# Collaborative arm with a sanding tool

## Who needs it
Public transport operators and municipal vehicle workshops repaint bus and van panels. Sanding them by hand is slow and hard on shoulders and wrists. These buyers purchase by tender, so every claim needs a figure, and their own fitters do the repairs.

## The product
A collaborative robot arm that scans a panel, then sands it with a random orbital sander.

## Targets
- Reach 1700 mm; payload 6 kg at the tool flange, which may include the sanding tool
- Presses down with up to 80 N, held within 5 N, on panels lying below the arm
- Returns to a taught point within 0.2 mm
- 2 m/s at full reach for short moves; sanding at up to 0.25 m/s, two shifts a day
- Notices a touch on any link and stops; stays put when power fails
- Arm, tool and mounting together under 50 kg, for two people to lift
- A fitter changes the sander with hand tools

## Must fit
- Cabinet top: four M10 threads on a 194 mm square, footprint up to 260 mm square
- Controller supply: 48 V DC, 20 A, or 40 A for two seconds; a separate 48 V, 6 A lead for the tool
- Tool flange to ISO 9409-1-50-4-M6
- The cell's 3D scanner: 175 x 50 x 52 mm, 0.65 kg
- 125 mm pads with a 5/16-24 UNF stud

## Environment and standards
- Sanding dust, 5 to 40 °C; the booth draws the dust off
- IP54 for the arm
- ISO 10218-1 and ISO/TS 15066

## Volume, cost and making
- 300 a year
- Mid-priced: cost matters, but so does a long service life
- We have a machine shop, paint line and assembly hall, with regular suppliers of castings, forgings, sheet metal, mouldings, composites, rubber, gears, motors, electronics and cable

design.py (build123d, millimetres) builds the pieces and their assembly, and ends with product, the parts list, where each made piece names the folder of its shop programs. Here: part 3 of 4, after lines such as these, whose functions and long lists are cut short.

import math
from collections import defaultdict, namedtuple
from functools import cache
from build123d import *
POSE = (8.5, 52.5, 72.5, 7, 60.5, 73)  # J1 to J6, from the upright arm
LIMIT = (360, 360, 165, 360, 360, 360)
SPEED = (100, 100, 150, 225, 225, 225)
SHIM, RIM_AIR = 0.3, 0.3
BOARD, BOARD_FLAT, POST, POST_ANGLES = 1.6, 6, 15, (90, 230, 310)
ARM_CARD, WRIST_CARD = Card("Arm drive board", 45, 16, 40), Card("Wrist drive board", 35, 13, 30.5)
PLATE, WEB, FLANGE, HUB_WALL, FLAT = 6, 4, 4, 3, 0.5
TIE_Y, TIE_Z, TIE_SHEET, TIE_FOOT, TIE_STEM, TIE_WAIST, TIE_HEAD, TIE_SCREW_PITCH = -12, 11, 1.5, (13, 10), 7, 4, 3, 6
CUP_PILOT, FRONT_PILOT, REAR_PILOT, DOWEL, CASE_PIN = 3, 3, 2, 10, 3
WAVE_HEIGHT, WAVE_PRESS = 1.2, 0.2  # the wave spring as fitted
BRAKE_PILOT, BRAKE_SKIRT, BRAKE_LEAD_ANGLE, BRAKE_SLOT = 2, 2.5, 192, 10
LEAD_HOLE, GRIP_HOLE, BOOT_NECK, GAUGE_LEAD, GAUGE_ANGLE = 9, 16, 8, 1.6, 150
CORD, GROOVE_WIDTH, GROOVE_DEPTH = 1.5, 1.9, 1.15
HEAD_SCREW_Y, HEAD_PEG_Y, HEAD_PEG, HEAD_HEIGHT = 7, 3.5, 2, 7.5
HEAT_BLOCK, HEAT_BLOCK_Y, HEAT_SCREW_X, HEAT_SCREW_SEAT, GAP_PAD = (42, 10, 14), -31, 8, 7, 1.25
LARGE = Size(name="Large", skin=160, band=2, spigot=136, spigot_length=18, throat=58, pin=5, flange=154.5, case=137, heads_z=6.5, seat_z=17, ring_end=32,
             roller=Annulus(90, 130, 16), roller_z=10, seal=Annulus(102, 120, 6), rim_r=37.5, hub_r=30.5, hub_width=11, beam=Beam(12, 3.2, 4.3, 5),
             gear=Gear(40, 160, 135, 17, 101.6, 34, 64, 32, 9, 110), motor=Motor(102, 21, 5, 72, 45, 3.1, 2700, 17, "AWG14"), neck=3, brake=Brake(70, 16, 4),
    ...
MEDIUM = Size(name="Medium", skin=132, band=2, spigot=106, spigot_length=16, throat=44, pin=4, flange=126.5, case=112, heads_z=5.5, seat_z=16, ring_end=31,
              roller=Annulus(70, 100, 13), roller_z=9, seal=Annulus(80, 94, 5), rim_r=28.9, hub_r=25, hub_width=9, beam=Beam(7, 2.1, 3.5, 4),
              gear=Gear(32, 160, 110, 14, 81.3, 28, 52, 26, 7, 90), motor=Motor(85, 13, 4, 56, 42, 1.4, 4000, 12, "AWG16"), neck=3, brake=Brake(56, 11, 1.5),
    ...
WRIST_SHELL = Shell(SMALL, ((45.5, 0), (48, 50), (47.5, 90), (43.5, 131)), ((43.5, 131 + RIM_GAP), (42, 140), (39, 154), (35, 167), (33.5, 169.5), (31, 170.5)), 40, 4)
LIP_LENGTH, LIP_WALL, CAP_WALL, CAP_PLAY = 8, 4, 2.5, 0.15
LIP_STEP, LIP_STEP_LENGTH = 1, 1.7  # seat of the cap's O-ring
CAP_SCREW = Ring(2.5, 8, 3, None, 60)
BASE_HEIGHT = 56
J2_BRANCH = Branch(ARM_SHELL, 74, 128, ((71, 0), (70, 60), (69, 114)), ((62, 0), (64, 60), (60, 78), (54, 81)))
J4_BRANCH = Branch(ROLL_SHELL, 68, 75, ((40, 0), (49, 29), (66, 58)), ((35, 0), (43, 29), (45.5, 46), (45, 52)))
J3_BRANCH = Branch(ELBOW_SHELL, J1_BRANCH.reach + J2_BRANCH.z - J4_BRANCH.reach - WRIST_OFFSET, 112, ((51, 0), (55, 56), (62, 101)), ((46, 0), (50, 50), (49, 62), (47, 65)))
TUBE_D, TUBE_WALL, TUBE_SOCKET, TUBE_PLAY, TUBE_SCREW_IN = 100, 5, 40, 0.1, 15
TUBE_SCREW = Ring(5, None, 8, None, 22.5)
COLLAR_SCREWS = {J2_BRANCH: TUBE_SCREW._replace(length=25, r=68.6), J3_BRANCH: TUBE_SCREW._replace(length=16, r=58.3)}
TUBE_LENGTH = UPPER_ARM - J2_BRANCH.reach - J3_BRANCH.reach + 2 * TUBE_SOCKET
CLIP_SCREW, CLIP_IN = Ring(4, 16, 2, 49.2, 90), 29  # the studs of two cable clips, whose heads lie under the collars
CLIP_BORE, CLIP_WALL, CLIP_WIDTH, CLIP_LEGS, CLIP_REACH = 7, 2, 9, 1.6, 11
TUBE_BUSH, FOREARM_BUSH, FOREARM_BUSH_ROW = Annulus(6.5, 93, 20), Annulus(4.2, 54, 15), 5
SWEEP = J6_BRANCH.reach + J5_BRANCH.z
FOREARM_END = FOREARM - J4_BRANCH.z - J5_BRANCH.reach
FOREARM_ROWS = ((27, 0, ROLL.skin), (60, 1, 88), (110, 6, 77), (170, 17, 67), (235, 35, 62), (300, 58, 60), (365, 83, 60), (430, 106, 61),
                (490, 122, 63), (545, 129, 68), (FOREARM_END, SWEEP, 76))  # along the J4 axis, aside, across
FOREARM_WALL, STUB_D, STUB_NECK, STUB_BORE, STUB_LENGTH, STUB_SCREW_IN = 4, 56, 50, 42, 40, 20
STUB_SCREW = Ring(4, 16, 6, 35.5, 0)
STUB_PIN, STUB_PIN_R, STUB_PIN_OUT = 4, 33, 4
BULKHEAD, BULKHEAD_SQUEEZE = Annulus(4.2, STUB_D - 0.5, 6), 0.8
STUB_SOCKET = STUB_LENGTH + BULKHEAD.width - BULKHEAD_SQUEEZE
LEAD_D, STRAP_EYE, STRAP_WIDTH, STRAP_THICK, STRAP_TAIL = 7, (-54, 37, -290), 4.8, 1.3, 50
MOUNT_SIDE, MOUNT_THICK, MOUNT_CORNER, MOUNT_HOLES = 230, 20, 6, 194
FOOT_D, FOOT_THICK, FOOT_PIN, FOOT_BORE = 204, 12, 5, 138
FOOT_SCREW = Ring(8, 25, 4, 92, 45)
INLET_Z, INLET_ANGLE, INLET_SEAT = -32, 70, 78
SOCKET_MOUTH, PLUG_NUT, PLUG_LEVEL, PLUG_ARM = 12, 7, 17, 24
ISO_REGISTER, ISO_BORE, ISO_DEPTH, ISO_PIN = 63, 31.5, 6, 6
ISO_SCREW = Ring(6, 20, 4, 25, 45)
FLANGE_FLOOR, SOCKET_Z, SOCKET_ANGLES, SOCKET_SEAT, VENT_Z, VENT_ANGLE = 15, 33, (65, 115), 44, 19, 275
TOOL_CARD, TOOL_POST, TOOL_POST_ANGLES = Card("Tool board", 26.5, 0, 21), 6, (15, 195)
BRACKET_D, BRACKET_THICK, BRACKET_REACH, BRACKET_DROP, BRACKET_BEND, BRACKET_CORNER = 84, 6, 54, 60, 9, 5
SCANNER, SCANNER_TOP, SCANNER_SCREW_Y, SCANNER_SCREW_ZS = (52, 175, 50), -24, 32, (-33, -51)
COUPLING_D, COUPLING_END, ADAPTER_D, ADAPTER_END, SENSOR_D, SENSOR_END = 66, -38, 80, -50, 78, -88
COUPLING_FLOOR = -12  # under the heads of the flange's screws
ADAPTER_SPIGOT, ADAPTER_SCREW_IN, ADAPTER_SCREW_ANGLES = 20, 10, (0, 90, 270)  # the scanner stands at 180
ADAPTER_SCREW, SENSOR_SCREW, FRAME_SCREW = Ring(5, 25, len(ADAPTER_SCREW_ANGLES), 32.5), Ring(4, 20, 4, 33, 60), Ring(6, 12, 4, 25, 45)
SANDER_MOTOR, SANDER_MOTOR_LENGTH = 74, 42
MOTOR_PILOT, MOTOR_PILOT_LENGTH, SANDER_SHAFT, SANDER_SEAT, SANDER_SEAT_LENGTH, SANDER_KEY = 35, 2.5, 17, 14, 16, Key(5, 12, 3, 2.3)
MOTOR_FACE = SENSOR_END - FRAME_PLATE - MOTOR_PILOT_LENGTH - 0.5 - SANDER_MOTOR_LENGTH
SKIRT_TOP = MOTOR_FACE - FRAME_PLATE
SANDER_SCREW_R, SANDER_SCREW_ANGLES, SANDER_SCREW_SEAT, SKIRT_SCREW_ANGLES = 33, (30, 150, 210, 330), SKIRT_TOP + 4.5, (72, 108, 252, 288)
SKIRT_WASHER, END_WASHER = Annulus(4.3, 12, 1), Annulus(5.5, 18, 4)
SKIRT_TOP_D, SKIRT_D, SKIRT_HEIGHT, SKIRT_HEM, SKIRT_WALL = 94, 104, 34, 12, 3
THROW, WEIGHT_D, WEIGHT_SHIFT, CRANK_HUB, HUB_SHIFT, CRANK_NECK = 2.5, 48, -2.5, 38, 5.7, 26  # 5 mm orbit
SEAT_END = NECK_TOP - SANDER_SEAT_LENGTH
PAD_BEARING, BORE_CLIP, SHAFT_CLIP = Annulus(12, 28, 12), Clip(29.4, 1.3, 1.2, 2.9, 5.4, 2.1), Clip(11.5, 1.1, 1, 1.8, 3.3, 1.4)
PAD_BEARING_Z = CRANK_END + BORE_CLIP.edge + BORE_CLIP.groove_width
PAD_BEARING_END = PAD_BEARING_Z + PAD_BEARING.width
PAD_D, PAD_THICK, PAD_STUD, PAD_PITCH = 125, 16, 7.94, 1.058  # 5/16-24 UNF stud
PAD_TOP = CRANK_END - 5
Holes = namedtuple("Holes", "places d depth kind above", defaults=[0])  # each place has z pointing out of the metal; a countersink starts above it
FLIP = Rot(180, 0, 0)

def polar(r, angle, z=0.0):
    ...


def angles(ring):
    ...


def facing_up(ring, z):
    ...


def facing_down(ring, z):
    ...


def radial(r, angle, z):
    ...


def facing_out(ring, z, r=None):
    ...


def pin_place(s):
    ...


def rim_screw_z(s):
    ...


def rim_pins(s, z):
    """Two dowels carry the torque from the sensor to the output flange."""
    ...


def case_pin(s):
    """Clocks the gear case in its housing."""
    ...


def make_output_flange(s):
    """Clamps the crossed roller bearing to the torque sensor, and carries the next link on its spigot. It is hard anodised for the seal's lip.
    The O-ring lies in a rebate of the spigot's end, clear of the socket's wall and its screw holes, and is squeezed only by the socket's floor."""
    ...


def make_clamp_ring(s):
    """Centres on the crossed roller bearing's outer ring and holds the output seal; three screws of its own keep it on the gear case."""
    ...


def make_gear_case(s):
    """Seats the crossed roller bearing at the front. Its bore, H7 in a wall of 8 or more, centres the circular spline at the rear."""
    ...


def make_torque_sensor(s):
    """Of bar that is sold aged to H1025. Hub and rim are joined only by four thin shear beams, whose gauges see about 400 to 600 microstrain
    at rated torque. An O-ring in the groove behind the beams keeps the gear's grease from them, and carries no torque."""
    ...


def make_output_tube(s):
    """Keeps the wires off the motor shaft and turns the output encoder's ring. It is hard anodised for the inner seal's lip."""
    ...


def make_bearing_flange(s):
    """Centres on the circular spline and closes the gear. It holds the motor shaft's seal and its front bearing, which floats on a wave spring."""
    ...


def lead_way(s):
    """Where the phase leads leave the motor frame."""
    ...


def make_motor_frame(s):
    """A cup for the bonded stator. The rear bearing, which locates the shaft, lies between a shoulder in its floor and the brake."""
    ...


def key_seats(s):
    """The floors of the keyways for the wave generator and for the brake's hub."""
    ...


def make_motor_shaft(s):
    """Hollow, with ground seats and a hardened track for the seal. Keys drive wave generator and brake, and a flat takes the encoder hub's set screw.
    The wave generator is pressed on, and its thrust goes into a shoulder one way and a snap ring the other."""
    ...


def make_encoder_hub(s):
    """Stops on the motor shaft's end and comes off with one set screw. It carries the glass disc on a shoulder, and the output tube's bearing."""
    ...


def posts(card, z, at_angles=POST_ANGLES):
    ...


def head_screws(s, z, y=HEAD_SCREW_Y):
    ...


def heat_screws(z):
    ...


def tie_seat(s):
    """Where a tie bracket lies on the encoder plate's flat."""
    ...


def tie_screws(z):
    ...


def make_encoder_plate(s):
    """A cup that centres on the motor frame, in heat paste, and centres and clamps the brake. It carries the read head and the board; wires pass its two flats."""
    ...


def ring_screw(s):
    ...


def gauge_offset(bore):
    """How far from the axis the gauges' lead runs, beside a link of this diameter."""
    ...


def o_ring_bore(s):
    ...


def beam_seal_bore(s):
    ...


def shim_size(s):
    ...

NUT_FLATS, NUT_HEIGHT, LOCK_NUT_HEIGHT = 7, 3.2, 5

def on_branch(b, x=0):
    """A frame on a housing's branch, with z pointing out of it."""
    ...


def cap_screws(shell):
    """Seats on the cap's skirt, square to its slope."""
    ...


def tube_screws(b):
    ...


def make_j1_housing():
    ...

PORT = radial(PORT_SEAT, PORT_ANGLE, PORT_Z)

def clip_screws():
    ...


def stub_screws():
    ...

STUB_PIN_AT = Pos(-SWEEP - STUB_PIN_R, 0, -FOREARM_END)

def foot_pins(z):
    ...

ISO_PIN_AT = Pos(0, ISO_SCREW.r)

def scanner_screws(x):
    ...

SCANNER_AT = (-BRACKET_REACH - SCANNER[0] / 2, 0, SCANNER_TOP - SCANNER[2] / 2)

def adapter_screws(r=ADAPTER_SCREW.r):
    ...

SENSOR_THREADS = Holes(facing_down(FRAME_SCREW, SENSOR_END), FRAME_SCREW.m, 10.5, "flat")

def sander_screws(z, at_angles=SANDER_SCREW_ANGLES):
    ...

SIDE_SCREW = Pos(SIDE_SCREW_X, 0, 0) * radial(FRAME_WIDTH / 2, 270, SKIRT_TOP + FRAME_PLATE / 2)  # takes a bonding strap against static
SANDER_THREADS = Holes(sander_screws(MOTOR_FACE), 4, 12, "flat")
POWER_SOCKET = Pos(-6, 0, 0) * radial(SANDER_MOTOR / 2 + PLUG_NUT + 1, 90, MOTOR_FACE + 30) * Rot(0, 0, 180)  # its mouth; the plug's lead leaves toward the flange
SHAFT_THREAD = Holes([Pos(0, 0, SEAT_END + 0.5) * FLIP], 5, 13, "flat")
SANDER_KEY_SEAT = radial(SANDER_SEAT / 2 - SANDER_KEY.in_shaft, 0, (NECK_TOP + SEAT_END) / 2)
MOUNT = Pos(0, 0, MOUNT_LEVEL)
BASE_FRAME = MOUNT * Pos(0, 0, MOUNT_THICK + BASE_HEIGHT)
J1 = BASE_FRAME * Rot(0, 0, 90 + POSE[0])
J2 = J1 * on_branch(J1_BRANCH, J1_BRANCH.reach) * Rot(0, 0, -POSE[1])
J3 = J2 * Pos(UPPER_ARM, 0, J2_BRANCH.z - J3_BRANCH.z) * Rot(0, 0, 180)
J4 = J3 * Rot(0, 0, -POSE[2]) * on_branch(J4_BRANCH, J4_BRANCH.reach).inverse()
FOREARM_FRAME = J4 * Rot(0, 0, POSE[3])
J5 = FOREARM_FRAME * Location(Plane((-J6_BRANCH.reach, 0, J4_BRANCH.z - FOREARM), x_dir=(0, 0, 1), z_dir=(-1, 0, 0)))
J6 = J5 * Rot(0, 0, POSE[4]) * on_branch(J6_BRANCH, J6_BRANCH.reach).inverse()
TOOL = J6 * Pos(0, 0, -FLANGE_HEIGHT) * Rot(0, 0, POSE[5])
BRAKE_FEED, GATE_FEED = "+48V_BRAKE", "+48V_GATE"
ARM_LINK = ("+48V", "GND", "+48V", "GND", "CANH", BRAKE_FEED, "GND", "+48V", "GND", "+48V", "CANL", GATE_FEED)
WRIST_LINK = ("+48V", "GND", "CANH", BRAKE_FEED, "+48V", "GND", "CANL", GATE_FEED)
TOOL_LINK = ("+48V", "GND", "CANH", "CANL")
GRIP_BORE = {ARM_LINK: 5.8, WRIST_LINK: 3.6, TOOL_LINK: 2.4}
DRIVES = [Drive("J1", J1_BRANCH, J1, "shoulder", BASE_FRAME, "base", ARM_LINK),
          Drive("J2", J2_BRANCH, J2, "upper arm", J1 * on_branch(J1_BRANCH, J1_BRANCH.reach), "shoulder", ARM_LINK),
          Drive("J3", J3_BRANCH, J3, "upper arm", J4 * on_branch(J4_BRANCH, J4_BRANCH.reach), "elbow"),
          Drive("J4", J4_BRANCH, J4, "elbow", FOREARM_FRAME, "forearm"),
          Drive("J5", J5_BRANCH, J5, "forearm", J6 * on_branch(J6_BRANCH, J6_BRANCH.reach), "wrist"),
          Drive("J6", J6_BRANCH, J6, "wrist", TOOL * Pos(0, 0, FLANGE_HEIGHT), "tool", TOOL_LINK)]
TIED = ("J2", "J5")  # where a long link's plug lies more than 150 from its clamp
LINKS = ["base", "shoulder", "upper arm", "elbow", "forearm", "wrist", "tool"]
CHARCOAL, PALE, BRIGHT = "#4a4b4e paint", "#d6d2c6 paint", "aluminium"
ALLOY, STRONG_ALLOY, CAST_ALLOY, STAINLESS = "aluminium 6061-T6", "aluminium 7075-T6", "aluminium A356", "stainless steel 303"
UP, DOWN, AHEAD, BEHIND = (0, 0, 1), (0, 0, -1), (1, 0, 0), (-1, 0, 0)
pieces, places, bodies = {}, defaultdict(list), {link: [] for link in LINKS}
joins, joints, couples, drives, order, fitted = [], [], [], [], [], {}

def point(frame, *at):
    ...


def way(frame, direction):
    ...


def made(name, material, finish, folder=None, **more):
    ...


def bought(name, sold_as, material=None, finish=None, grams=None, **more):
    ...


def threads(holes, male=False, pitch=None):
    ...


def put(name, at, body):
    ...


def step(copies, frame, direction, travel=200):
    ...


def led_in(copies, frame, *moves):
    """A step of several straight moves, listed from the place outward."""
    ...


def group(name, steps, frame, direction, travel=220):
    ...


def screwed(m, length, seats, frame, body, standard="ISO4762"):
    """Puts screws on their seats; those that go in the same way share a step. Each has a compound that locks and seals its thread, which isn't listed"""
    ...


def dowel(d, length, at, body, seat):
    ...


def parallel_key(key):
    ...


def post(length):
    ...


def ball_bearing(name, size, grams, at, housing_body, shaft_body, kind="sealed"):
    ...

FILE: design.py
def build_drive(d, number):
    """Places one joint's housing and drive, and gives the steps that put them together."""
    s, f, o = d.branch.shell.size, d.frame, d.output_frame
    n, g, here, out, spin = s.core.name, s.grams, d.body, d.output_body, f"{d.name} rotor"
    core, output_core = f * Pos(0, 0, s.shift), o * Pos(0, 0, s.shift)
    gear_set = f"strain wave reducer, high-torque cup component set {s.gear.size}, {s.gear.ratio} to 1, hollow wave generator"
    motor = f"frameless torque motor {s.motor.outer} x {s.motor.stack}, 48 V, {s.motor.torque} N m, {s.motor.rpm} rpm"
    brake = f"thin hollow spring-applied brake {s.brake.torque} N m, 48 V, keyed hub"
    roller = f"crossed roller bearing {s.roller.bore} x {s.roller.outer} x {s.roller.width}"
    bore, plate_top = GRIP_BORE[d.link], s.plate_z + PLATE

    tee = put(made(f"{d.name} housing", CAST_ALLOY, CHARCOAL), f, here)
    sensor = put(made(f"{s.name} torque sensor", "stainless steel 17-4PH", "stainless steel"), o, out)
    tube = put(made(f"{n} output tube", STRONG_ALLOY, BRIGHT), output_core, out)
    flange = put(made(f"{s.name} output flange", STRONG_ALLOY, BRIGHT), o, out)
    case = put(made(f"{s.name} gear case", STRONG_ALLOY, BRIGHT), f, here)
    clamp = put(made(f"{s.name} clamp ring", STRONG_ALLOY, BRIGHT), f, here)
    front = put(made(f"{n} bearing flange", ALLOY, BRIGHT), core, here)
    frame = put(made(f"{n} motor frame", ALLOY, BRIGHT), core, here)
    shaft = put(made(f"{n} motor shaft", "steel C45", "ground steel"), core, spin)
    plate = put(made(f"{n} encoder plate", ALLOY, BRIGHT), core, here)
    hub = put(made(f"{n} encoder hub", STAINLESS, "stainless steel"), core, spin)
    board = put(made(s.card.name, "FR4", "green"), f * Pos(0, 0, s.board_z), here)

    gauges = put(bought(f"{n} gauge bridge", f"two strain gauge full bridges with amplifiers, 3.3 V, ring {2 * s.hub_r:g}", "polyimide foil", "#c07a20 plastic", 1), output_core, out)
    rollers = [put(bought(f"{s.name} roller outer ring", roller, "bearing steel", "ground steel", g["roller"][0]), f, here),
               put(bought(f"{s.name} roller inner ring", roller, "bearing steel", "ground steel", g["roller"][1]), o, out)]
    seals = [put(bought(f"{name} seal", f"rotary shaft seal {size.bore} x {size.outer} x {size.width}", "rubber NBR", "black rubber", round(size.outer / 9)), f * at, body)
             for name, size, at, body in ((f"{s.name} output", s.seal, Pos(0, 0, 0.5), here),  # each lip points at the grease
                                          (f"{n} shaft", s.shaft_seal, Pos(0, 0, s.spline_end + s.shaft_seal.width) * FLIP, here),
                                          (f"{n} tube", s.tube_seal, Pos(0, 0, s.shaft_z) * FLIP, spin))]
    o_ring = put(bought(f"{s.name} O ring", f"ORING {o_ring_bore(s):g}x{CORD}"), o * Pos(0, 0, GROOVE_DEPTH / 2 - s.spigot_length), out)
    beam_seal = put(bought(f"{n} sensor seal", f"ORING {beam_seal_bore(s)}x{s.beam.cord}"), o * Pos(0, 0, s.beam_z + s.beam.thick + s.beam.cord / 2), out)
    shim = put(bought(f"{s.name} shim", f"bearing shim ring {shim_size(s).bore:g} x {s.roller.outer}, picked from 0.2 to 0.5 in steps of 0.025", "spring steel", "bright steel",
                      round(s.roller.outer ** 2 / 3000, 1)), f * Pos(0, 0, s.roller_z - SHIM), here)
    grip = put(bought(f"Cable grip {bore}", f"slit rubber grommet {GRIP_HOLE} x {bore} x {WEB}", "rubber EPDM", "black rubber", 1.5), o * Pos(0, 0, -s.spigot_length), out)
    boot = put(bought(f"Cable boot {s.card.hole}x{bore}", f"slit rubber grommet with a neck, {s.card.hole} x {bore} + {GAUGE_LEAD}", "rubber EPDM", "black rubber", 1),
               f * Pos(0, 0, s.board_z), here)
    spline = put(bought(f"{n} circular spline", gear_set, "ductile iron", "grey steel", g["gear"][0]), core, here)
    cup = put(bought(f"{n} flexspline", gear_set, "alloy steel", "bright steel", g["gear"][1]), output_core, out)
    wave = put(bought(f"{n} wave generator", gear_set, "alloy steel", "bright steel", g["gear"][2]), core, spin)
    snap = put(bought(f"{n} snap ring", f"flat wire shaft circlip without lugs {s.shaft} x {s.snap.thick}, groove {s.snap.groove} x {s.snap.groove_width}", "spring steel",
                      "blackened steel", round(s.shaft ** 2 / 400, 1), flexible=True), f * Pos(0, 0, s.wave_z - s.snap.thick), spin)
    stator = put(bought(f"{n} stator", motor, "laminated silicon steel", "copper", g["motor"][0]), core, here)
    rotor = put(bought(f"{n} rotor", motor, "steel ring with neodymium magnets", "nickel", g["motor"][1]), core, spin)
    balls = [ball_bearing(f"{n} ball", s.ball, g["ball"], f * Pos(0, 0, z), here, spin) for z in (s.front_ball_z, s.rear_ball_z)]
    steady = ball_bearing(f"{n} tube bearing", s.tube_ball, g["tube_ball"], f * Pos(0, 0, s.tube_ball_z), spin, out)
    spring = put(bought(f"{n} wave spring", f"wave spring for a bearing {s.ball.outer}, {s.spring.free} high when free, {s.spring.force} N at {WAVE_HEIGHT}", "spring steel",
                        "bright steel", round(s.ball.outer * s.spring.sheet / 16, 1), flexible=True), f * Pos(0, 0, s.spring_z), here)
    grommet = put(bought("Lead grommet", f"push-in rubber bush for a hole of {LEAD_HOLE}", "silicone", "black rubber", 0.2), f * lead_way(s), here)
    keys = [put(parallel_key(s.key), f * at, spin) for at in key_seats(s)]
    holder = put(bought(f"{n} brake body", brake, "steel", "blackened steel", g["brake"][0]), core, here)
    disc = put(bought(f"{n} brake disc", brake, "steel", "steel", g["brake"][1]), core, spin)
    grubs = [put(bought("Set screw M3x3", "ISO4026 M3x3"), at, body)
             for at, body in ((f * radial(s.shaft / 2 - FLAT + 3, 0, s.set_screw_z), spin), (o * ring_screw(s).places[0], out))]
    motor_ring = put(bought(f"{n} motor encoder disc", f"optical incremental encoder disc {s.encoder}", "glass", "chrome", round(s.encoder / 8)), f * Pos(0, 0, s.motor_ring_z), spin)
    output_ring = put(bought(f"{n} output encoder ring", f"absolute magnetic encoder ring {s.encoder} on a hub, 19 bit", "steel", "blackened steel", round(0.6 * s.encoder),
                             threads=threads(ring_screw(s.core))), output_core, out)
    head = put(bought(f"{n} read head", f"twin encoder read head for rings {s.encoder}, with a Wiegand turn counter, 3.3 V", "PBT", "black plastic", 4), core, here)
    pillars = [put(post(POST), f * at, here) for at in posts(s.card, plate_top)]
    cooling = []
    if s.card is ARM_CARD:
        block = put(made("Heat block", ALLOY, BRIGHT), f * Pos(0, 0, plate_top), here)
        pad = put(bought("Gap pad", f"self-adhesive thermal gap pad {GAP_PAD} thick, 5 W/mK", "silicone", "grey rubber", 1.5), f * Pos(0, 0, plate_top + HEAT_BLOCK[2]), here)
        cooling = [step(block, f, UP), *screwed(3, 12, heat_screws(plate_top + HEAT_SCREW_SEAT), f, here), step(pad, f, UP)]
        joins.append([pad, block, "glue"])
    bracket, tying = None, []
    if d.name in TIED:
        bracket = put(made("Tie bracket", "stainless steel 304", "stainless steel"), f * tie_seat(s), here)
        tying = [step(bracket, f, AHEAD, 40), *screwed(3, 6, tie_screws(TIE_SHEET), f * tie_seat(s), here, "ISO7380")]

    joins.extend([[tube, sensor, "glue"], [gauges, sensor, "glue"], [stator, frame, "glue"], [rotor, shaft, "glue"], [motor_ring, hub, "glue"],  # retaining compound on round seats
                  [seals[0], clamp, "press"], [seals[1], front, "press"], [seals[2], wave, "press"], [grommet, frame, "press"], [boot, board, "press"],
                  [balls[0][1], shaft, "press"], [balls[1][1], shaft, "press"], [wave, shaft, "press"], [snap, shaft, "snap"], [steady[0], hub, "press"],
                  [beam_seal, sensor, "press"]])  # squeezed by an eighth between the groove's walls
    sense = DOWN if d.name in ("J2", "J3") else UP
    axis = dict(type="hinge", at=point(f, 0, 0, s.roller_z + s.roller.width / 2), axis=way(f, sense))
    joints.append(dict(name=d.name, on=LINKS[number], moves=LINKS[number + 1], range=[-LIMIT[number] - POSE[number], LIMIT[number] - POSE[number]], **axis))
    joints.append(dict(name=spin, on=here, moves=spin, **{**axis, "at": point(f, 0, 0, s.stack_z)}))
    couples.append(dict(follows=spin, drive=d.name, ratio=s.gear.ratio * (-1 if here == LINKS[number] else 1), between=[wave, cup], unit=True))
    drives.append(dict(joint=d.name, by=[stator, rotor], rated=s.rated, peak=s.peak, speed=SPEED[number], brake=True))
    fitted[d.name] = dict(board=board, stator=stator, brake=holder, head=head, gauges=gauges, grip=grip, boot=boot, bracket=bracket)

    # Each motor bearing is pressed on by its inner ring, and its outer ring slides into its seat.
    motor_steps = [step(frame, f, UP), step(stator, f, DOWN), step(grommet, f, BEHIND, 20),
                   *group(f"{d.name} shaft", [step(shaft, f, UP), step(rotor, f, DOWN), step(balls[0], f, DOWN)], f, DOWN),
                   *group(f"{d.name} front", [step(front, f, UP), step(seals[1], f, DOWN), step(spring, f, UP)], f, DOWN),
                   step(balls[1], f, UP), led_in(keys[0], f, (6, 0, 0), (0, 0, -40)), step(wave, f, DOWN), step(snap, f, DOWN, 30), step(seals[2], f, DOWN), step(keys[1], f, AHEAD, 80)]
    drive_steps = [step(sensor, f, UP), step([dowel(s.pin, DOWEL, o * at, out, sensor) for at in rim_pins(s, s.rim_z - DOWEL / 2)], f, DOWN, 30),
                   step(tube, f, UP), step(gauges, f, DOWN), step(beam_seal, f, UP), step(cup, f, UP),
                   *screwed(s.cup.m, s.cup.length, facing_up(s.cup, s.cup_z + s.gear.boss_width), o, out),
                   step(rollers, f, DOWN), step(case, f, UP), step(shim, f, DOWN), step(clamp, f, DOWN), *screwed(s.keep.m, s.keep.length, facing_down(s.keep, s.heads_z), f, here),
                   step(seals[0], f, DOWN), step(flange, f, DOWN), *screwed(s.rim.m, s.rim.length, facing_down(s.rim, rim_screw_z(s)), o, out),
                   step(dowel(s.pin, DOWEL, o * pin_place(s) * Pos(0, 0, -3), out, flange), f, DOWN, 30), step(o_ring, f, DOWN, 30),
                   step(spline, f, UP), *group(f"{d.name} motor", motor_steps, f, UP),
                   *screwed(s.spline.m, s.spline.length, facing_up(s.spline, s.spline_end + 2 * FLANGE), f, here),
                   step([holder, disc], f, UP), step(plate, f, UP), *screwed(s.hold.m, s.hold.length, facing_up(s.hold, plate_top), f, here),
                   *group(f"{d.name} encoder hub", [step(hub, f, UP), step(steady, f, UP), step(motor_ring, f, UP)], f, UP), step(grubs[0], f, AHEAD, 80),
                   step(head, f, UP), *screwed(2, 12, head_screws(s, plate_top + HEAD_HEIGHT), f, here),
                   step(output_ring, f, UP), step(grubs[1], o, AHEAD, 80), *cooling, *tying,
                   step(pillars, f, UP), step(board, f, UP), *screwed(3, 6, posts(s.card, s.board_z + BOARD), f, here),
                   step(grip, f, DOWN, 30), step(boot, f, UP, 40)]  # both are slit, and go round the link while the drive is open at both ends
    return [step(tee, f, UP), step(dowel(CASE_PIN, DOWEL, f * case_pin(s) * Pos(0, 0, 0.5 - DOWEL / 2), here, tee), f, DOWN, 40),
            *group(f"{d.name} drive", drive_steps, f, DOWN), *screwed(s.mount.m, s.mount.length, facing_down(s.mount, s.heads_z), f, here)]


def linked(d, shade=""):
    """The radial screws between a joint's output flange and its link, and the band over them."""
    s = d.branch.shell.size
    band = made(f"{s.name} {shade}band", "rubber EPDM", "#dcdad2 rubber" if shade else "#4a4b4e rubber", folder=f"{s.name} band")
    return [*screwed(s.link.m, s.link.length, facing_out(s.link, s.link_z), d.output_frame, d.output_body, "ISO10642"),
            {"put": [put(band, d.output_frame, d.output_body)], "in_place": "opened"}]  # a closed ring, parked on the link beforehand and then slid home


def panel_socket(name, barrel, rating, grams):
    return bought(name, f"M{barrel} panel connector, 8 poles, {rating}, with leads", "nickel-plated brass", "nickel", grams,
                  threads=threads(Holes([Pos()], 16, 9, ""), True) + threads(Holes([Pos(0, 0, SOCKET_MOUTH)], barrel, PLUG_NUT + 1, ""), True, 1))


def plugged(name, barrel, grams, at, body, contacts="8 poles"):
    bought(name, f"M{barrel} angled cable connector, {contacts}", "PUR over brass", "black plastic", grams, threads=threads(Holes([Pos()], barrel, PLUG_NUT, ""), False, 1))
    return step(put(name, at, body), at, UP, 30)


INLET = BASE_FRAME * radial(INLET_SEAT, INLET_ANGLE, INLET_Z)
INLET_PLUG = INLET * Pos(0, 0, SOCKET_MOUTH) * Rot(0, 0, 90)
TOOL_SOCKETS = [TOOL * radial(SOCKET_SEAT, a, SOCKET_Z) for a in SOCKET_ANGLES]
ELBOW_STRAP, ELBOW_STRAP_D = J4 * on_branch(J4_BRANCH, J4_BRANCH.outline[-1][1] - 0.5) * Rot(0, 0, 180), MEDIUM.skin - 0.05
SHOULDER_STRAP, SHOULDER_STRAP_D = J2 * on_branch(J2_BRANCH, 111.5) * Rot(0, 0, -60), 2 * J2_BRANCH.outline[-1][0] + 0.1
TOOL_PLUGS = [at * Pos(0, 0, SOCKET_MOUTH) for at in TOOL_SOCKETS]


TUBE_FRAME = J2 * on_branch(J2_BRANCH, J2_BRANCH.reach - TUBE_SOCKET)
CLIP_NUT_R = math.sqrt((TUBE_D / 2 - TUBE_WALL) ** 2 - (NUT_FLATS / 2) ** 2)  # the nut's two flats bear on the tube's bore
CLIP_NUTS = [TUBE_FRAME * at * Pos(0, 0, CLIP_NUT_R - CLIP_SCREW.r) * FLIP for at in clip_screws()]
TUBE_BUSHES = [TUBE_FRAME * Pos(0, 0, share * TUBE_LENGTH) for share in (1 / 3, 2 / 3)]

BULKHEAD_AT = FOREARM_FRAME * Pos(-SWEEP, 0, (STUB_LENGTH + STUB_SOCKET) / 2 - FOREARM_END)


def on_forearm(row):
    """A frame on the forearm's centre line, with z along it toward the elbow."""
    (z0, x0, _), (along, aside, _), (z1, x1, _) = FOREARM_ROWS[row - 1:row + 2]
    return FOREARM_FRAME * Pos(-aside, 0, -along) * Rot(0, math.degrees(math.atan2(x1 - x0, z1 - z0)), 0)


def build_tube():
    """The upper arm's link is drawn in with its two bushes, and clamped at both ends, on the bench."""
    tube = put(made("Upper tube", ALLOY, PALE), TUBE_FRAME, "upper arm")
    bushes = [put(made("Tube bush", "foam", "black rubber"), at * Pos(0, 0, -TUBE_BUSH.width / 2), "upper arm") for at in TUBE_BUSHES]
    joins.extend([[bush, tube, "press"] for bush in bushes])
    stack = ((bought("Nut M4", "ISO4032 M4"), 0),
             (bought("Cable clip", f"P-clip {CLIP_BORE} mm, band {CLIP_WIDTH} wide, rubber-lined steel, M4", "steel", "zinc steel", 3), NUT_HEIGHT),
             (bought("Lock nut M4", "ISO10511 M4"), NUT_HEIGHT + CLIP_LEGS))
    return [step(tube, TUBE_FRAME, UP), *[step(bush, TUBE_FRAME, side, 300) for bush, side in zip(bushes, (DOWN, UP))],
            *screwed(CLIP_SCREW.m, CLIP_SCREW.length, clip_screws(), TUBE_FRAME, "upper arm", "ISO10642"),
            *[led_in(put(name, at * Pos(0, 0, z), "upper arm"), TUBE_FRAME, polar(-20, a), (0, 0, side * 2 * CLIP_IN))
              for at, a, side in zip(CLIP_NUTS, angles(CLIP_SCREW), (-1, 1)) for name, z in stack]]


def build_forearm():
    """What goes into the forearm from the wrist's end, once the link hangs out there."""
    bush = put(made("Forearm bush", "foam", "black rubber"), on_forearm(FOREARM_BUSH_ROW) * Pos(0, 0, -FOREARM_BUSH.width / 2), "forearm")
    bulkhead = put(made("Bulkhead", "rubber EPDM", "black rubber"), BULKHEAD_AT * Pos(0, 0, -BULKHEAD.width / 2), "forearm")
    rows = [*FOREARM_ROWS[FOREARM_BUSH_ROW:-1], (FOREARM_END + 30, SWEEP, 0)]
    joins.extend([[bush, "Forearm-1", "press"], ["J5 housing-1", "Forearm-1", "glue"]])
    return [led_in(bush, FOREARM_FRAME, *[(a[1] - b[1], 0, a[0] - b[0]) for a, b in zip(rows, rows[1:])]), step(bulkhead, J4, DOWN, 80),
            step(dowel(STUB_PIN, DOWEL, FOREARM_FRAME * STUB_PIN_AT * Pos(0, 0, -STUB_PIN_OUT), "forearm", "Forearm-1"), J4, DOWN, 30)]


def build_arm():
    d1, d2, d3, d4, d5, d6 = DRIVES
    units = [build_drive(d, k) for k, d in enumerate(DRIVES)]
    plate = put(made("Mounting plate", ALLOY, BRIGHT), MOUNT, "base")
    order.extend([
        {"put": [plate]},
        step([dowel(FOOT_PIN, 16, MOUNT * at, "base", plate) for at in foot_pins(MOUNT_THICK - 10)], MOUNT, UP, 30),
        step(put(made("Base", CAST_ALLOY, "#dcdad2 paint"), BASE_FRAME, "base"), MOUNT, UP),
        *screwed(FOOT_SCREW.m, FOOT_SCREW.length, facing_up(FOOT_SCREW, MOUNT_THICK + FOOT_THICK), MOUNT, "base"),
        step(put(panel_socket("Base socket", 17, "4 x 14 A and 4 x 3.6 A", 25), INLET, "base"), INLET, UP, 80),
        *group("shoulder", [*units[0], *group("J2", units[1], J2, UP), *linked(d2)], J1, UP), *linked(d1, "pale "),
        *group("upper tube", build_tube(), J2, AHEAD),
        *screwed(TUBE_SCREW.m, COLLAR_SCREWS[J2_BRANCH].length, tube_screws(J2_BRANCH), J2, "upper arm", "ISO10642"),
        *group("J3", units[2], J2, AHEAD),
        *screwed(TUBE_SCREW.m, COLLAR_SCREWS[J3_BRANCH].length, tube_screws(J3_BRANCH), J3, "upper arm", "ISO10642"),
        *group("J4", units[3], J3, DOWN), *linked(d3),
        step(put(made("Forearm", CAST_ALLOY, CHARCOAL), FOREARM_FRAME, "forearm"), J4, DOWN), *linked(d4), *build_forearm(),
        *group("J5", [*units[4], *screwed(4, 5, [PORT], J5, "forearm", "ISO7380")], J4, DOWN, 120),
        *screwed(STUB_SCREW.m, STUB_SCREW.length, stub_screws(), FOREARM_FRAME, "forearm", "ISO10642"),
        *group("J6", units[5], J5, DOWN), *linked(d5)])
    joins.extend([["Upper tube-1", f"{name} housing-1", "glue"] for name in ("J2", "J3")])

    board_z = FLANGE_FLOOR + TOOL_POST
    vent_at = TOOL * radial(SOCKET_SEAT, VENT_ANGLE, VENT_Z)
    vent = bought("Vent", "membrane breather plug M5", "PA6", "black plastic", 0.5, threads=threads(Holes([Pos()], 5, 6, ""), True))
    pad = put(bought("Tool gap pad", f"soft self-adhesive thermal gap pad {TOOL_POST + 1} thick, 5 W/mK", "silicone", "grey rubber", 4.5), TOOL * Pos(0, 0, FLANGE_FLOOR), "tool")
    joins.append([pad, "Tool flange-1", "glue"])
    order.extend([*group("tool flange", [
        step(put(made("Tool flange", ALLOY, BRIGHT), TOOL, "tool"), TOOL, UP),
        step([put(post(TOOL_POST), TOOL * at, "tool") for at in posts(TOOL_CARD, FLANGE_FLOOR, TOOL_POST_ANGLES)], TOOL, UP), step(pad, TOOL, UP),
        step(put(made(TOOL_CARD.name, "FR4", "green"), TOOL * Pos(0, 0, board_z), "tool"), TOOL, UP),
        *screwed(3, 5, posts(TOOL_CARD, board_z + BOARD, TOOL_POST_ANGLES), TOOL, "tool"),
        *[step(put(panel_socket("Tool socket", 12, "2 A", 16), at, "tool"), at, UP, 40) for at in TOOL_SOCKETS],
        step(put(vent, vent_at, "tool"), vent_at, UP, 30)], TOOL, DOWN, 80), *linked(d6, "pale ")])

    for d, name in zip(DRIVES, ("Shoulder cap", "Arm cap", "Elbow cap", "Wrist cap", "Wrist cap", "Keypad cap")):
        fitted[d.name]["cap"] = put(made(name, "PC-ABS", "#4a4b4e plastic"), d.frame, d.body)
        shell = d.branch.shell
        seal = bought(f"Cap seal {2 * (shell.lip - LIP_STEP):g}", f"ORING {2 * (shell.lip - LIP_STEP):g}x{CORD}")
        order.append(step(put(seal, d.frame * Pos(0, 0, shell.barrel[-1][1] + LIP_LENGTH - LIP_STEP_LENGTH + CORD / 2), d.body), d.frame, UP, 80))
        closing = [step(fitted[d.name]["cap"], d.frame, UP, 80)]
        if d is d6:
            keypad = put(bought("Keypad", "five-button membrane keypad, 58 across", "PET", "#c9cacb plastic", 8), J6 * Pos(0, 0, WRIST_SHELL.cap[-1][1]), d.body)
            joins.append([keypad, fitted[d.name]["cap"], "glue"])
            closing = group("keypad cap", [*closing, step(keypad, J6, UP, 30)], J6, UP, 80)
        order.extend([*closing, *screwed(CAP_SCREW.m, CAP_SCREW.length, cap_screws(shell), d.frame, d.body, "ISO7380")])


def build_tool():
    t, motor = TOOL, "brushless motor with built-in driver, 48 V, 250 W, 6000 rpm, keyed 14 shaft in 6203 bearings, M12 power socket"
    bracket = put(made("Scanner bracket", "aluminium 5052-H32", BRIGHT), t, "tool")
    scanner = put(bought("Scanner", "stereo 3D scanner 175 x 50 x 52, power over Ethernet", "aluminium", "#46546b paint", 650,
                         threads=threads(Holes(scanner_screws(-BRACKET_REACH), 4, 8, ""))), t, "tool")
    sensor = put(bought("Force sensor", "three-axis force sensor, 300 N, 24 V, analogue outputs", "aluminium", "#a67c2e paint", 400, threads=threads(SENSOR_THREADS)), t, "tool")
    case = put(bought("Sander motor", motor, "aluminium", "#45474a paint", 620, threads=threads(SANDER_THREADS) + threads(Holes([POWER_SOCKET], 12, PLUG_NUT + 1, ""), True, 1)), t, "tool")
    shaft = put(bought("Sander rotor", motor, "steel", "bright steel", 87, threads=threads(SHAFT_THREAD)), t, "eccentric")
    block = put(made("Eccentric", "steel C45", "blackened steel"), t, "eccentric")
    end_seat, orbit = Pos(0, 0, SEAT_END - END_WASHER.width), t * Pos(THROW, 0, 0)
    key = put(parallel_key(SANDER_KEY), t * SANDER_KEY_SEAT, "eccentric")
    end_washer = put(bought("End washer", f"countersunk shaft end washer {END_WASHER.outer} x {END_WASHER.width} for M5", "steel", "blackened steel", 6), t * end_seat, "eccentric")
    washers = [put(bought("Wide washer M4", "large washer ISO 7093 M4", "steel", "zinc steel", 0.8), t * at, "tool") for at in sander_screws(SKIRT_TOP - SKIRT_WALL, SKIRT_SCREW_ANGLES)]
    balls = ball_bearing("Pad bearing", PAD_BEARING, (21, 11), orbit * Pos(0, 0, PAD_BEARING_Z), "eccentric", "pad", "sealed double-row")
    clips = [put(bought(name, f"{standard} {d} x {clip.thick}, groove {clip.groove} x {clip.groove_width}", "spring steel", "blackened steel", grams, flexible=True),
                 orbit * Pos(0, 0, z), body)
             for name, standard, d, clip, grams, z, body in (("Bore circlip", "bore circlip DIN 472", PAD_BEARING.outer, BORE_CLIP, 1.8, PAD_BEARING_Z - BORE_CLIP.thick, "eccentric"),
                                                             ("Shaft circlip", "shaft circlip DIN 471", PAD_BEARING.bore, SHAFT_CLIP, 0.5, PAD_BEARING_END, "pad"))]
    spindle = put(made("Pad spindle", STAINLESS, "stainless steel", threads=threads(Holes([Pos(0, 0, PAD_TOP) * FLIP], PAD_STUD, 13, ""), False, PAD_PITCH)), orbit, "pad")
    skirt, ring = put(made("Skirt", "PA6", "black plastic"), t, "tool"), put(made("Friction ring", "rubber NBR", "black rubber"), t, "tool")
    pad = put(bought("Pad", "backing pad 125, 5/16-24 UNF stud", "PA6-GF30", "#a9aaa8 plastic", 110,
                     threads=threads(Holes([Pos(0, 0, PAD_TOP) * FLIP], PAD_STUD, 10, ""), True, PAD_PITCH)), orbit, "pad")
    disc = put(bought("Abrasive disc", "self-adhesive foam-backed abrasive disc 125", "foam", "black rubber", 12), orbit, "pad")
    joins.extend([[disc, pad, "glue"], [ring, skirt, "press"], [balls[1], spindle, "press"], [clips[0], block, "snap"], [clips[1], spindle, "snap"]])
    spindle_steps = [step(spindle, t, UP), step(balls, t, UP, 30), step(clips[1], t, UP, 20)]
    sander_steps = [
        step(put(made("Sensor adapter", ALLOY, BRIGHT), t, "tool"), t, DOWN),
        step(sensor, t, DOWN, 60), *screwed(SENSOR_SCREW.m, SENSOR_SCREW.length, facing_down(SENSOR_SCREW, ADAPTER_END - 12), t, "tool"),
        step(put(made("Sander frame", ALLOY, BRIGHT), t, "tool"), t, DOWN, 40),
        *screwed(FRAME_SCREW.m, FRAME_SCREW.length, facing_down(FRAME_SCREW, SENSOR_END - 3.5), t, "tool"), *screwed(4, 6, [SIDE_SCREW], t, "tool"),
        led_in([case, shaft], t, (0, 0, MOTOR_PILOT_LENGTH + 0.25), (-100, 0, 0)), *screwed(4, 16, sander_screws(SANDER_SCREW_SEAT), t, "tool"),
        led_in(key, t, (5, 0, 0), (0, 0, -30)), step(skirt, t, DOWN, 30), step(washers, t, DOWN, 50),
        *screwed(4, 12, sander_screws(SKIRT_TOP - SKIRT_WALL - SKIRT_WASHER.width, SKIRT_SCREW_ANGLES), t, "tool"),
        step(block, t, DOWN, 50), step(end_washer, t, DOWN, 40), *screwed(5, 16, [end_seat * FLIP], t, "eccentric", "ISO10642"),
        *group("pad spindle", spindle_steps, t, DOWN, 40), step(clips[0], t, DOWN, 30), step(ring, t, DOWN, 20)]
    order.extend([
        step(dowel(ISO_PIN, 16, t * ISO_PIN_AT * Pos(0, 0, -10), "tool", "Tool flange-1"), t, DOWN, 30),
        *group("scanner", [step(bracket, t, UP), step(scanner, t, BEHIND, 60), *screwed(4, 12, scanner_screws(BRACKET_THICK - BRACKET_REACH), t, "tool")], t, DOWN, 30),
        step(put(made("Coupling", ALLOY, "black paint"), t, "tool"), t, DOWN, 60),
        *screwed(ISO_SCREW.m, ISO_SCREW.length, facing_down(ISO_SCREW, COUPLING_FLOOR), t, "tool"),
        *group("sander", sander_steps, t, DOWN, ADAPTER_SPIGOT + 1), *screwed(ADAPTER_SCREW.m, ADAPTER_SCREW.length, adapter_screws(), t, "tool", "ISO10642"),
        step(pad, t, DOWN, 20), step(disc, t, DOWN, 10),
        *[plugged("Tool plug", 12, 14, at, "tool") for at in TOOL_PLUGS],
        plugged("Power plug", 12, 14, t * POWER_SOCKET, "tool", "4 poles, 12 A, with a lead"),
        {"put": [put(bought("Strap", "cable tie 4.8 x 300", "PA6", "black plastic", 2), FOREARM_FRAME, "forearm")], "in_place": "tied"},
        *[{"put": [put(bought(name, "cable tie 4.8 x 500", "PA6", "black plastic", 3), at, body)], "in_place": "tied"}
          for name, at, body in (("Elbow strap", ELBOW_STRAP, "elbow"), ("Shoulder strap", SHOULDER_STRAP, "upper arm"))],
        plugged("Base plug", 17, 30, INLET_PLUG, "base")])
    joins.extend([["Elbow strap-1", "J4 housing-1", "press"], ["Shoulder strap-1", "J2 housing-1", "press"]])  # ties that are drawn tight
    joints.append(dict(name="sander", type="hinge", on="tool", moves="eccentric", at=point(t, 0, 0, MOTOR_FACE), axis=way(t, UP)))
    joints.append(dict(name="pad", type="hinge", on="eccentric", moves="pad", at=point(orbit, 0, 0, PAD_BEARING_Z + PAD_BEARING.width / 2), axis=way(t, UP), holds_by=[ring, pad]))
    drives.append(dict(joint="sander", by=[case, shaft], rated=0.32, peak=0.6, speed=36000, brake=False))


build_arm()
build_tool()

# ---------------------------------------------------------------- wiring
FUSED = {"J3": "+48V_WRIST", "J6": "+48V_TOOL"}  # the thinner links that leave these joints' boards by J8, behind a fuse
PHASE_NETS, BRAKE_NETS, KEYPAD_NETS = ("PHASE_U", "PHASE_V", "PHASE_W"), (BRAKE_FEED, "BRAKE"), ("KEYS", "GND")
ENCODER_NETS, GAUGE_NETS = ("+3V3", "GND", "ENC_A", "ENC_B", "ABS_CLK", "ABS_DATA"), ("+3V3", "GND", "TORQUE_A", "TORQUE_B")
SOCKET_NETS = [(f"IN{k + 1}", f"OUT{k + 1}", f"OUT{k + 2}", f"OUT{k + 3}", f"+24V_{k // 3 + 1}", f"IN{k + 3}", f"IN{k + 2}", "GND") for k in (0, 3)]
INLET_NETS = ("+48V", "+48V", "GND", "GND", "CANH", "CANL", BRAKE_FEED, GATE_FEED)
INLET_PINS = (1, 3, 1, 3, 5, 7, 4, 2, 4, 2, 6, 8)  # for each wire of the arm's link; a power contact's 2.5 mm2 barrel is crimped on two AWG18
# Rails, all from the controller's cabinet through the base socket:
#   48 V for the motors, 20 A and 40 A for two seconds, on a slow 20 A fuse. J2 at rated torque and full speed takes 19 A, J3 12 A.
#   A chopper on the arm's side of the contactor burns what the motors give back above 54 V, and each board has a suppressor diode.
#   48 V for the six brake coils (0.9 A) and 48 V for the gate drivers (0.1 A), each on a 1.6 A fuse and on its own channel of the safety relay.
#   The stop button opens both feeds and the motors' contactor. Each of the three cuts the torque alone, whatever the firmware does: the gate feed
#   powers the drivers, and the brake feed holds their buffer open. The brakes fall in when their feed goes, when the motors' rail goes, or when either
#   of a board's two processors lets go. Both read both feeds back, and the cabinet opens each feed alone at every start, so a chafe or a welded contact shows.
#   Each drive board makes 12 V from the gate feed, and 3.3 V, 0.15 A from the motors' rail for logic, encoders and gauges, both with step-down converters.
#   The tool board makes 24 V, 3 A, with a 2 A fuse for each socket.
# The links carry these and CAN from the base through the six drive boards: four AWG18 a pole to the elbow, then two AWG20 behind a 10 A fuse,
#   then one AWG22 behind a 2.5 A fuse to the tool board. In each hollow shaft they are loose, fine-stranded wires, which twist between grip and boot.
# On each drive board: motor to the three half bridges (J3), brake to a low-side switch (J4), read head (J5), gauge bridge (J6).
#   The read head counts whole turns without power, so a joint always knows how far its wires are twisted. The keypad goes to J7 of the last board.
# Tool socket 1 gives the sander motor run and speed, and tool socket 2 takes the force sensor's three outputs.
# The cell's hybrid lead, strapped outside, brings Ethernet to the scanner and 48 V, 5.2 A to the sander motor, on a 6.3 A fuse and the same stop circuit.
FREE_LENGTHS = {
    "J1 motor": [145], "J1 brake": [60], "J1 encoder": [50], "J2 motor": [145], "J2 brake": [60], "J2 encoder": [50], "J3 motor": [135], "J3 brake": [65],
    "J3 encoder": [55], "J4 motor": [120], "J4 brake": [60], "J4 encoder": [45], "J5 motor": [120], "J5 brake": [60], "J5 encoder": [45], "J6 motor": [120],
    "J6 brake": [60], "J6 encoder": [45], "Base lead": [60], "J1 link": [145, 195, 42], "J1 gauges": [183, 24], "J2 link": [145, 195, 42], "J2 gauges": [183, 24],
    "Upper arm link": [125, 210, 236, 210, 150, 53], "J3 link": [125, 165, 43], "J3 gauges": [153, 26], "J4 link": [55, 120, 275, 295, 166, 33], "J4 gauges": [133, 23],
    "J5 link": [120, 145, 33], "J5 gauges": [132, 23], "J6 link": [100, 147, 32], "J6 gauges": [133, 23], "Keypad lead": [95], "Tool socket 1": [26],
    "Tool socket 2": [26], "Robot cable": [150], "Sander motor lead": [150], "Force sensor lead": [100], "Scanner lead": [106], "Sander power lead": [150],
}
COLOURS = {"+48V": "red", "+24V_1": "red", "+24V_2": "red", "+3V3": "orange", "GND": "black", "CANH": "yellow", "CANL": "green", "PHASE_U": "brown", "PHASE_V": "grey", "PHASE_W": "blue",
           BRAKE_FEED: "violet", GATE_FEED: "orange"}
LINK_WIRE = {ARM_LINK: ("AWG18", 5), WRIST_LINK: ("AWG20", 5), TOOL_LINK: ("AWG22", 1.7)}  # and the amps in each
THIN_NETS = {"CANH": 0.05, "CANL": 0.05, BRAKE_FEED: 0.9, GATE_FEED: 0.1}  # AWG26
CAN_PAIR = {"kind": "2x0.14 PTFE twisted pair", "d": 1.8}
BRAIDED = {ARM_LINK: 7, WRIST_LINK: 4.5}  # the long links' size across
harnesses = []


def harness(name, after, ends, runs, holds=None, cover=None, **contents):
    """Each run is its ends and holds in turn, with the points that it is led along between them. The cover is the first run's."""
    lengths = iter(FREE_LENGTHS.get(name, ()))
    laid = [[entry for item in run[:-1] for entry in ([item, next(lengths, 0)] if isinstance(item, str) else [item])] + run[-1:] for run in runs]
    if cover:
        laid[0] = {"via": laid[0], "cover": cover}
    harnesses.append(dict(name=name, after=after, ends=ends, holds=holds or {}, runs=laid, **contents))


def led(frame, *points):
    return [point(frame, *p) for p in points]


def lead(copy, frame, at, out, row=(0, 1, 0), by="lead", **more):
    return dict(on=copy, by=by, at=point(frame, *at), out=way(frame, out), row=way(frame, row), **more)


def plug(d, ref, **more):
    return dict(board=fitted[d.name]["board"], ref=ref, **more)


def pin_to_pin(nets, first, second, size, amps, kind="PTFE"):
    return [[net, f"{first}.{k}", f"{second}.{k}", f"{'AWG26' if net in THIN_NETS else size} {kind} {COLOURS.get(net, 'white')}", min(amps, THIN_NETS.get(net, amps))]
            for k, net in enumerate(nets, 1)]


def wire_drive(d):
    """The leads of motor, brake and read head, which come up past the board's flat."""
    s, f, unit = d.branch.shell.size, d.frame, fitted[d.name]
    r, flat, top = s.card.r, BOARD_FLAT - s.card.r, s.board_z
    harness(f"{d.name} motor", unit["board"], dict(motor=lead(unit["stator"], f, (2.2 - s.motor.outer / 2, 0, s.lead_z), BEHIND), board=plug(d, "J3", fitted_in_place=True)),
            [["motor", *led(f, (-s.frame_r - 6.5, -1, s.lead_z + 6), (-s.frame_r - 4.5, -0.15 * r, s.brake_z + 2), (flat - 5, -0.3 * r, s.plate_z),
                            (flat - 0.075 * r, -0.3 * r, top + 10), (-0.55 * r, -0.55 * r, top + (20 if s.card is ARM_CARD else 26))), "board"]],
            cover="sleeve", wires=pin_to_pin(PHASE_NETS, "motor", "board", s.motor.wire, s.motor.amps))
    harness(f"{d.name} brake", unit["board"], dict(brake=lead(unit["brake"], f * Rot(0, 0, BRAKE_LEAD_ANGLE), (s.brake.outer / 2, 0, s.plate_z - 4), AHEAD), board=plug(d, "J4")),
            [["brake", *led(f, (flat - 2.5, -6, s.plate_z + 3), (flat - 2, -6, top + 9), (flat + 3, -6, top + 15)), "board"]],
            wires=pin_to_pin(BRAKE_NETS, "brake", "board", "AWG26", 0.25))
    harness(f"{d.name} encoder", unit["board"], dict(head=lead(unit["head"], f, (s.head_x - 3, 2, s.plate_z + PLATE + 4), BEHIND), board=plug(d, "J5")),
            [["head", *led(f, (flat - 2.5, 4, top - 3), (flat - 2, 7, top + 9), (flat + 3, 7, top + 15)), "board"]],
            wires=pin_to_pin(ENCODER_NETS, "head", "board", "AWG30", 0.06))


def to_branch(d):
    """From a board's branch socket, down past the motor to the branch's axis."""
    s, b = d.branch.shell.size, d.branch
    flat, clear = s.card.r - BOARD_FLAT, s.gear.outer / 2
    return led(d.frame, (flat - 5, 0, s.board_z + 26), (flat + 3.5, 0, s.board_z + 12), (flat + 5, 0, s.plate_z + 2),
               (max(s.frame_r + 5, flat + 6), 0, s.brake_z - 6), (min(clear + 9, s.frame_r + 17), 0, b.z + 3))


def on_bracket(d, link, after):
    at = point(d.frame * tie_seat(d.branch.shell.size), 0, TIE_Z, TIE_SHEET + BRAIDED[link] / 2 + 0.1)
    return dict(tie=fitted[d.name]["bracket"], at=at, along=way(d.frame, UP), after=after)


def gripped(copy, frame, at=(0, 0, 0), along=UP, **more):
    return dict(by=copy, at=point(frame, *at), along=way(frame, along), **more)


def link_plug(d, ref, **more):
    return plug(d, ref, keyed="both link sockets are wired alike", **more)


def wire_link(d, far_end, outside, cover="twisted", **holds):
    """Through a joint, beside the gauges' lead. Both are threaded and gripped on the bench, and get their housings afterwards.
    The link's tail goes along the points outside to its far end, which is plugged as the joint closes."""
    s, f, o, unit = d.branch.shell.size, d.frame, d.output_frame, fitted[d.name]
    neck, side = s.board_z + BOARD + BOOT_NECK - 1.5, gauge_offset(GRIP_BORE[d.link])
    holds.update(grip=dict(by=unit["grip"], at=point(o, 0, 0, WEB / 2 - s.spigot_length), along=way(o, UP)), boot=dict(by=unit["boot"], at=point(f, 0, 0, neck), along=way(f, UP)))
    wires = pin_to_pin(d.link, "far", "board", *LINK_WIRE[d.link], "flex PTFE")
    if d.name in FUSED:
        wires = [[f"{net}>{FUSED[d.name]}" if net == "+48V" else net, *rest] for net, *rest in wires]
    harness(f"{d.name} link", unit["boot"], dict(far=far_end, board=link_plug(d, "J8" if d.name in FUSED else "J1", fitted_in_place=True)),
            [["far", *outside, "grip"], ["grip", point(f, 0, 0, s.spline_z), "boot", "board"]], holds, cover, wires=wires)
    behind = math.remainder((f.inverse() * o).orientation.Z - GAUGE_ANGLE, 360)
    wrap = [polar(side, GAUGE_ANGLE + share * behind, s.plate_z + share * (s.cup_z - s.plate_z)) for share in (0.75, 0.5, 0.25, 0)]
    harness(f"{d.name} gauges", unit["boot"], dict(gauges=lead(unit["gauges"], o, (s.hub_r - 3.5, 0, s.beam_z - 1), BEHIND), board=plug(d, "J6", fitted_in_place=True)),
            [["gauges", *led(o, (s.cable_bore / 2, 0, s.beam_z - 2), (side, 0, s.beam_z + 4)), *led(f, *wrap), "boot", "board"]],
            dict(boot=dict(by=unit["boot"], at=point(f, *polar(side, GAUGE_ANGLE, neck)), along=way(f, UP))),
            wires=pin_to_pin(GAUGE_NETS, "gauges", "board", "AWG30", 0.02, "flex PTFE"))


def wire_upper_arm(low, high):
    """Clamped at both ends of the tube, borne by two bushes between, and tied beside the shoulder's board. CAN is a twisted pair."""
    clips = {f"clip {k}": gripped(f"Cable clip-{k}", at, (0, CLIP_REACH, NUT_HEIGHT + CLIP_BORE / 2 + CLIP_WALL), AHEAD) for k, at in enumerate(CLIP_NUTS, 1)}
    bushes = {f"bush {k}": gripped(f"Tube bush-{k}", at) for k, at in enumerate(TUBE_BUSHES, 1)}
    wires = pin_to_pin(ARM_LINK, "low", "high", *LINK_WIRE[ARM_LINK])
    cores = [[net, str(pin), str(pin), COLOURS[net], THIN_NETS[net]] for pin, net in enumerate(ARM_LINK, 1) if net.startswith("CAN")]
    harness("Upper arm link", "Lock nut M4-2", dict(low=link_plug(low, "J2", after="@upper tube"), high=link_plug(high, "J2", after="@J3")),
            [["first", point(low.frame, 59, TIE_Y, 130), "clip 1", *bushes, "clip 2", point(high.frame, 58, TIE_Y, 105), *to_branch(high)[2::-1], "high"],
             ["low", to_branch(low)[0], "first"]],
            dict(clips, **bushes, first=on_bracket(low, ARM_LINK, "@upper tube")), "braid",
            wires=[wire for wire in wires if not wire[0].startswith("CAN")], cables=[{**CAN_PAIR, "from": "low", "to": "high", "cores": cores}])


def wire_forearm(low, high):
    """The twisted wires run in a braid through the casting, held by the bush, the bulkhead and a tie."""
    def centres(rows):
        return led(FOREARM_FRAME, *[(-aside, 0, -along) for along, aside, _ in rows])

    outside = [to_branch(high)[0], "first", point(high.frame, 48, TIE_Y / 2, 76), "bulkhead", *centres(FOREARM_ROWS[-3:FOREARM_BUSH_ROW:-1]),
               "bush", *centres(FOREARM_ROWS[FOREARM_BUSH_ROW - 1:0:-1])]
    wire_link(low, link_plug(high, "J2", after="@J5"), outside, "braid", first=on_bracket(high, WRIST_LINK, "@J5"),
              bulkhead=gripped("Bulkhead-1", BULKHEAD_AT, after="Bulkhead-1"), bush=gripped("Forearm bush-1", on_forearm(FOREARM_BUSH_ROW), after="Forearm bush-1"))


def wire_arm():
    d1, d2, d3, d4, d5, d6 = DRIVES
    for d in DRIVES:
        wire_drive(d)
    pair = dict(by="Micro-Fit 2x6", on="Mounting plate-1", at=point(INLET, INLET_Z + BASE_HEIGHT - 3.6, 32, -55), row=way(INLET, (0, 1, 0)))
    harness("Base lead", "Base socket-1", dict(socket=lead("Base socket-1", INLET, (0, 0, -9), DOWN), pair=dict(pair, out=way(INLET, UP), fitted_in_place=True)),
            [["socket", "pair"]], wires=[[net, f"socket.{pin}", *rest] for pin, (net, _, *rest) in zip(INLET_PINS, pin_to_pin(ARM_LINK, "socket", "pair", *LINK_WIRE[ARM_LINK]))])
    wire_link(d1, dict(pair, out=way(INLET, DOWN), mates="Base lead.pair", after="@shoulder"), led(INLET, (16, 30, -100), (16, 0, -115), (14, -15, -95)))
    wire_link(d2, link_plug(d1, "J2", after="@J2"), to_branch(d1))
    wire_upper_arm(d2, d3)
    wire_link(d3, link_plug(d4, "J2", after="@J4"), to_branch(d4))
    wire_forearm(d4, d5)
    wire_link(d5, link_plug(d6, "J2", after="@J6"), to_branch(d6))
    wire_link(d6, dict(board="Tool board-1", ref="J1"), led(TOOL, (-6, 2, 36), (-20, 0, 35), (-19, -13, 36), (-7, -20, 38)))
    harness("Keypad lead", "@J6", dict(keys=lead("Keypad-1", J6, (0, 0, WRIST_SHELL.cap[-1][1] - 4), DOWN), board=plug(d6, "J7")),
            [["keys", *led(J6, (4, -14, 158), (22, -6, 158), (20, 16, 154)), "board"]], wires=pin_to_pin(KEYPAD_NETS, "keys", "board", "AWG28", 0.01))
    for k, (at, nets) in enumerate(zip(TOOL_SOCKETS, SOCKET_NETS), 1):
        harness(f"Tool socket {k}", f"Tool socket-{k}", dict(socket=lead(f"Tool socket-{k}", at, (0, 0, -9), DOWN), board=dict(board="Tool board-1", ref=f"J{k + 1}", fitted_in_place=True)),
                [["socket", *led(at, (-3.5, 0, -23)), "board"]], wires=[[*w[:4], 1.5 if w[0] in (nets[4], "GND") else 0.02] for w in pin_to_pin(nets, "socket", "board", "AWG26", 0)])


def wire_outside():
    def cable_end(socket, drawn, at, by):
        return lead(socket, at, (PLUG_ARM, 0, PLUG_LEVEL), UP, by=by, drawn=drawn, exit=way(at, AHEAD))

    cores = [[net, str(pin), str(pin), f"{COLOURS[net]} {0.5 if net in THIN_NETS else 2.5} mm2", THIN_NETS.get(net, 10)] for pin, net in enumerate(INLET_NETS, 1)]
    harness("Robot cable", "Base plug-1", dict(base=cable_end("Base socket-1", "Base plug-1", INLET_PLUG, "M17 8"),
                                               cabinet=dict(by="open", at=point(INLET_PLUG, 170, -20, PLUG_LEVEL), out=way(INLET_PLUG, (-0.95, 0.3, 0)))),
            [["base", "cabinet"]], cables=[{"kind": "black 4x2.5 + 4x0.5 screened robot cable", "d": 12, "from": "base", "to": "cabinet", "cores": cores}])
    for k, (name, at, amps) in enumerate((("Sander motor", TOOL * Pos(10, 0, 0) * radial(SANDER_MOTOR / 2, 90, MOTOR_FACE + 30), 0.05),
                                          ("Force sensor", TOOL * radial(SENSOR_D / 2, SOCKET_ANGLES[1], SENSOR_END + 19), 0.1)), 1):
        harness(f"{name} lead", f"Tool plug-{k}", dict(flange=cable_end(f"Tool socket-{k}", f"Tool plug-{k}", TOOL_PLUGS[k - 1], "M12 8"), unit=lead(f"{name}-1", at, (0, 0, 0), UP)),
                [["flange", "unit"]], cables=[{"kind": "black 5x0.34 cable", "d": 4.8, "from": "flange", "to": "unit", "amps": amps}])


def wire_scanner():
    """The scanner's lead and the sander's power lead part from the cell's lead, which goes on through three straps."""
    coupler, fork, onward, under = (-135, 12, 66), (0, 74, 58), (0.9, 0.4, 0), -TUBE_D / 2 - LEAD_D / 2 - 1
    harness("Scanner lead", "Base plug-1", dict(scanner=lead("Scanner-1", TOOL, (SCANNER_AT[0] - 8, 0, SCANNER_TOP), UP),
                                                cell=dict(by="open", body="tool", at=point(TOOL, *coupler), out=way(TOOL, (0.6, -0.1, -0.8)))),
            [["scanner", "cell"]], cables=[{"kind": "white 4x0.14 screened robot cable", "d": 5, "from": "scanner", "to": "cell", "amps": 0.3}])
    harness("Sander power lead", "Base plug-1", dict(motor=lead("Power plug-1", TOOL * POWER_SOCKET, (PLUG_ARM, 0, PLUG_LEVEL), AHEAD),
                                                     cell=dict(by="open", body="tool", at=point(TOOL, *fork), out=way(TOOL, DOWN))),
            [["motor", "cell"]], cables=[{"kind": "black 2x0.75 robot cable", "d": 5.5, "from": "motor", "to": "cell", "amps": 5.2}])
    stations = [("tool", TOOL, coupler, onward), ("tool", TOOL, fork, onward),
                ("forearm", FOREARM_FRAME, (35, -45, -570), (-0.5, 0.2, 0.8)), ("forearm", FOREARM_FRAME, (-52, 18, -410), (-0.2, 0.3, 1)),
                ("forearm", FOREARM_FRAME, STRAP_EYE, (0.2, 0.03, 1)), ("elbow", ELBOW_STRAP, (0, ELBOW_STRAP_D / 2 + LEAD_D, 0), (-0.4, 0, 1)), ("upper arm", J3, (-10, -76, 45), (0.6, 0, 0.8)),
                ("upper arm", J3, (75, -62, 125), (0.8, 0.3, 0.5)), ("upper arm", J3, (135, -10, 166), (1, 0.8, 0)),
                ("upper arm", J2, (600, under + 8, J2_BRANCH.z + 32), (-1, 0, 0)), ("upper arm", SHOULDER_STRAP, (0, SHOULDER_STRAP_D / 2 + LEAD_D, -8), DOWN)]
    return {"d": LEAD_D, "finish": "#e6e0c8 plastic", "through": [[body, point(frame, *at), way(frame, along)] for body, frame, at, along in stations]}


wire_arm()
wire_outside()
cell_lead = wire_scanner()

SCAN = ((0.5, -9.6, -0.8, 1.9, 5.3, 40), (14.3, -5, -9.4, -4.9, 16.8, -31))
STROKES = ((14.6, 1.4, -3.6, 2, 5, -15), (-13.6, -0.8, 0.8, -9.1, -1.1, 19), (-14.3, -8.8, 16.5, -9.5, -10.6, 20), (17.3, -6, 11.4, 3.4, -3.6, -20), (0, 0, 0, 0, 0, 0))
show = [{"move": {d.name: angle for d, angle in zip(DRIVES, pose)}, "seconds": 0.9} for pose in SCAN + STROKES]
for count, stroke in enumerate(show[len(SCAN):], 1):
    stroke["move"].update(sander=-1800 * count, pad=1656 * count)

if __name__ == "__main__":
    assembly = Compound(children=[
        *[at * make_j1_housing() for at in places["J1 housing"]],  # J1 housing
        *[at * make_torque_sensor(LARGE) for at in places["Large torque sensor"]],  # Large torque sensor
        *[at * make_output_tube(LARGE) for at in places["Large output tube"]],  # Large output tube
        *[at * make_output_flange(LARGE) for at in places["Large output flange"]],  # Large output flange
        *[at * make_gear_case(LARGE) for at in places["Large gear case"]],  # Large gear case
        *[at * make_clamp_ring(LARGE) for at in places["Large clamp ring"]],  # Large clamp ring
        *[at * make_bearing_flange(LARGE) for at in places["Large bearing flange"]],  # Large bearing flange
        *[at * make_motor_frame(LARGE) for at in places["Large motor frame"]],  # Large motor frame
        *[at * make_motor_shaft(LARGE) for at in places["Large motor shaft"]],  # Large motor shaft
        *[at * make_encoder_plate(LARGE) for at in places["Large encoder plate"]],  # Large encoder plate
        *[at * make_encoder_hub(LARGE) for at in places["Large encoder hub"]],  # Large encoder hub
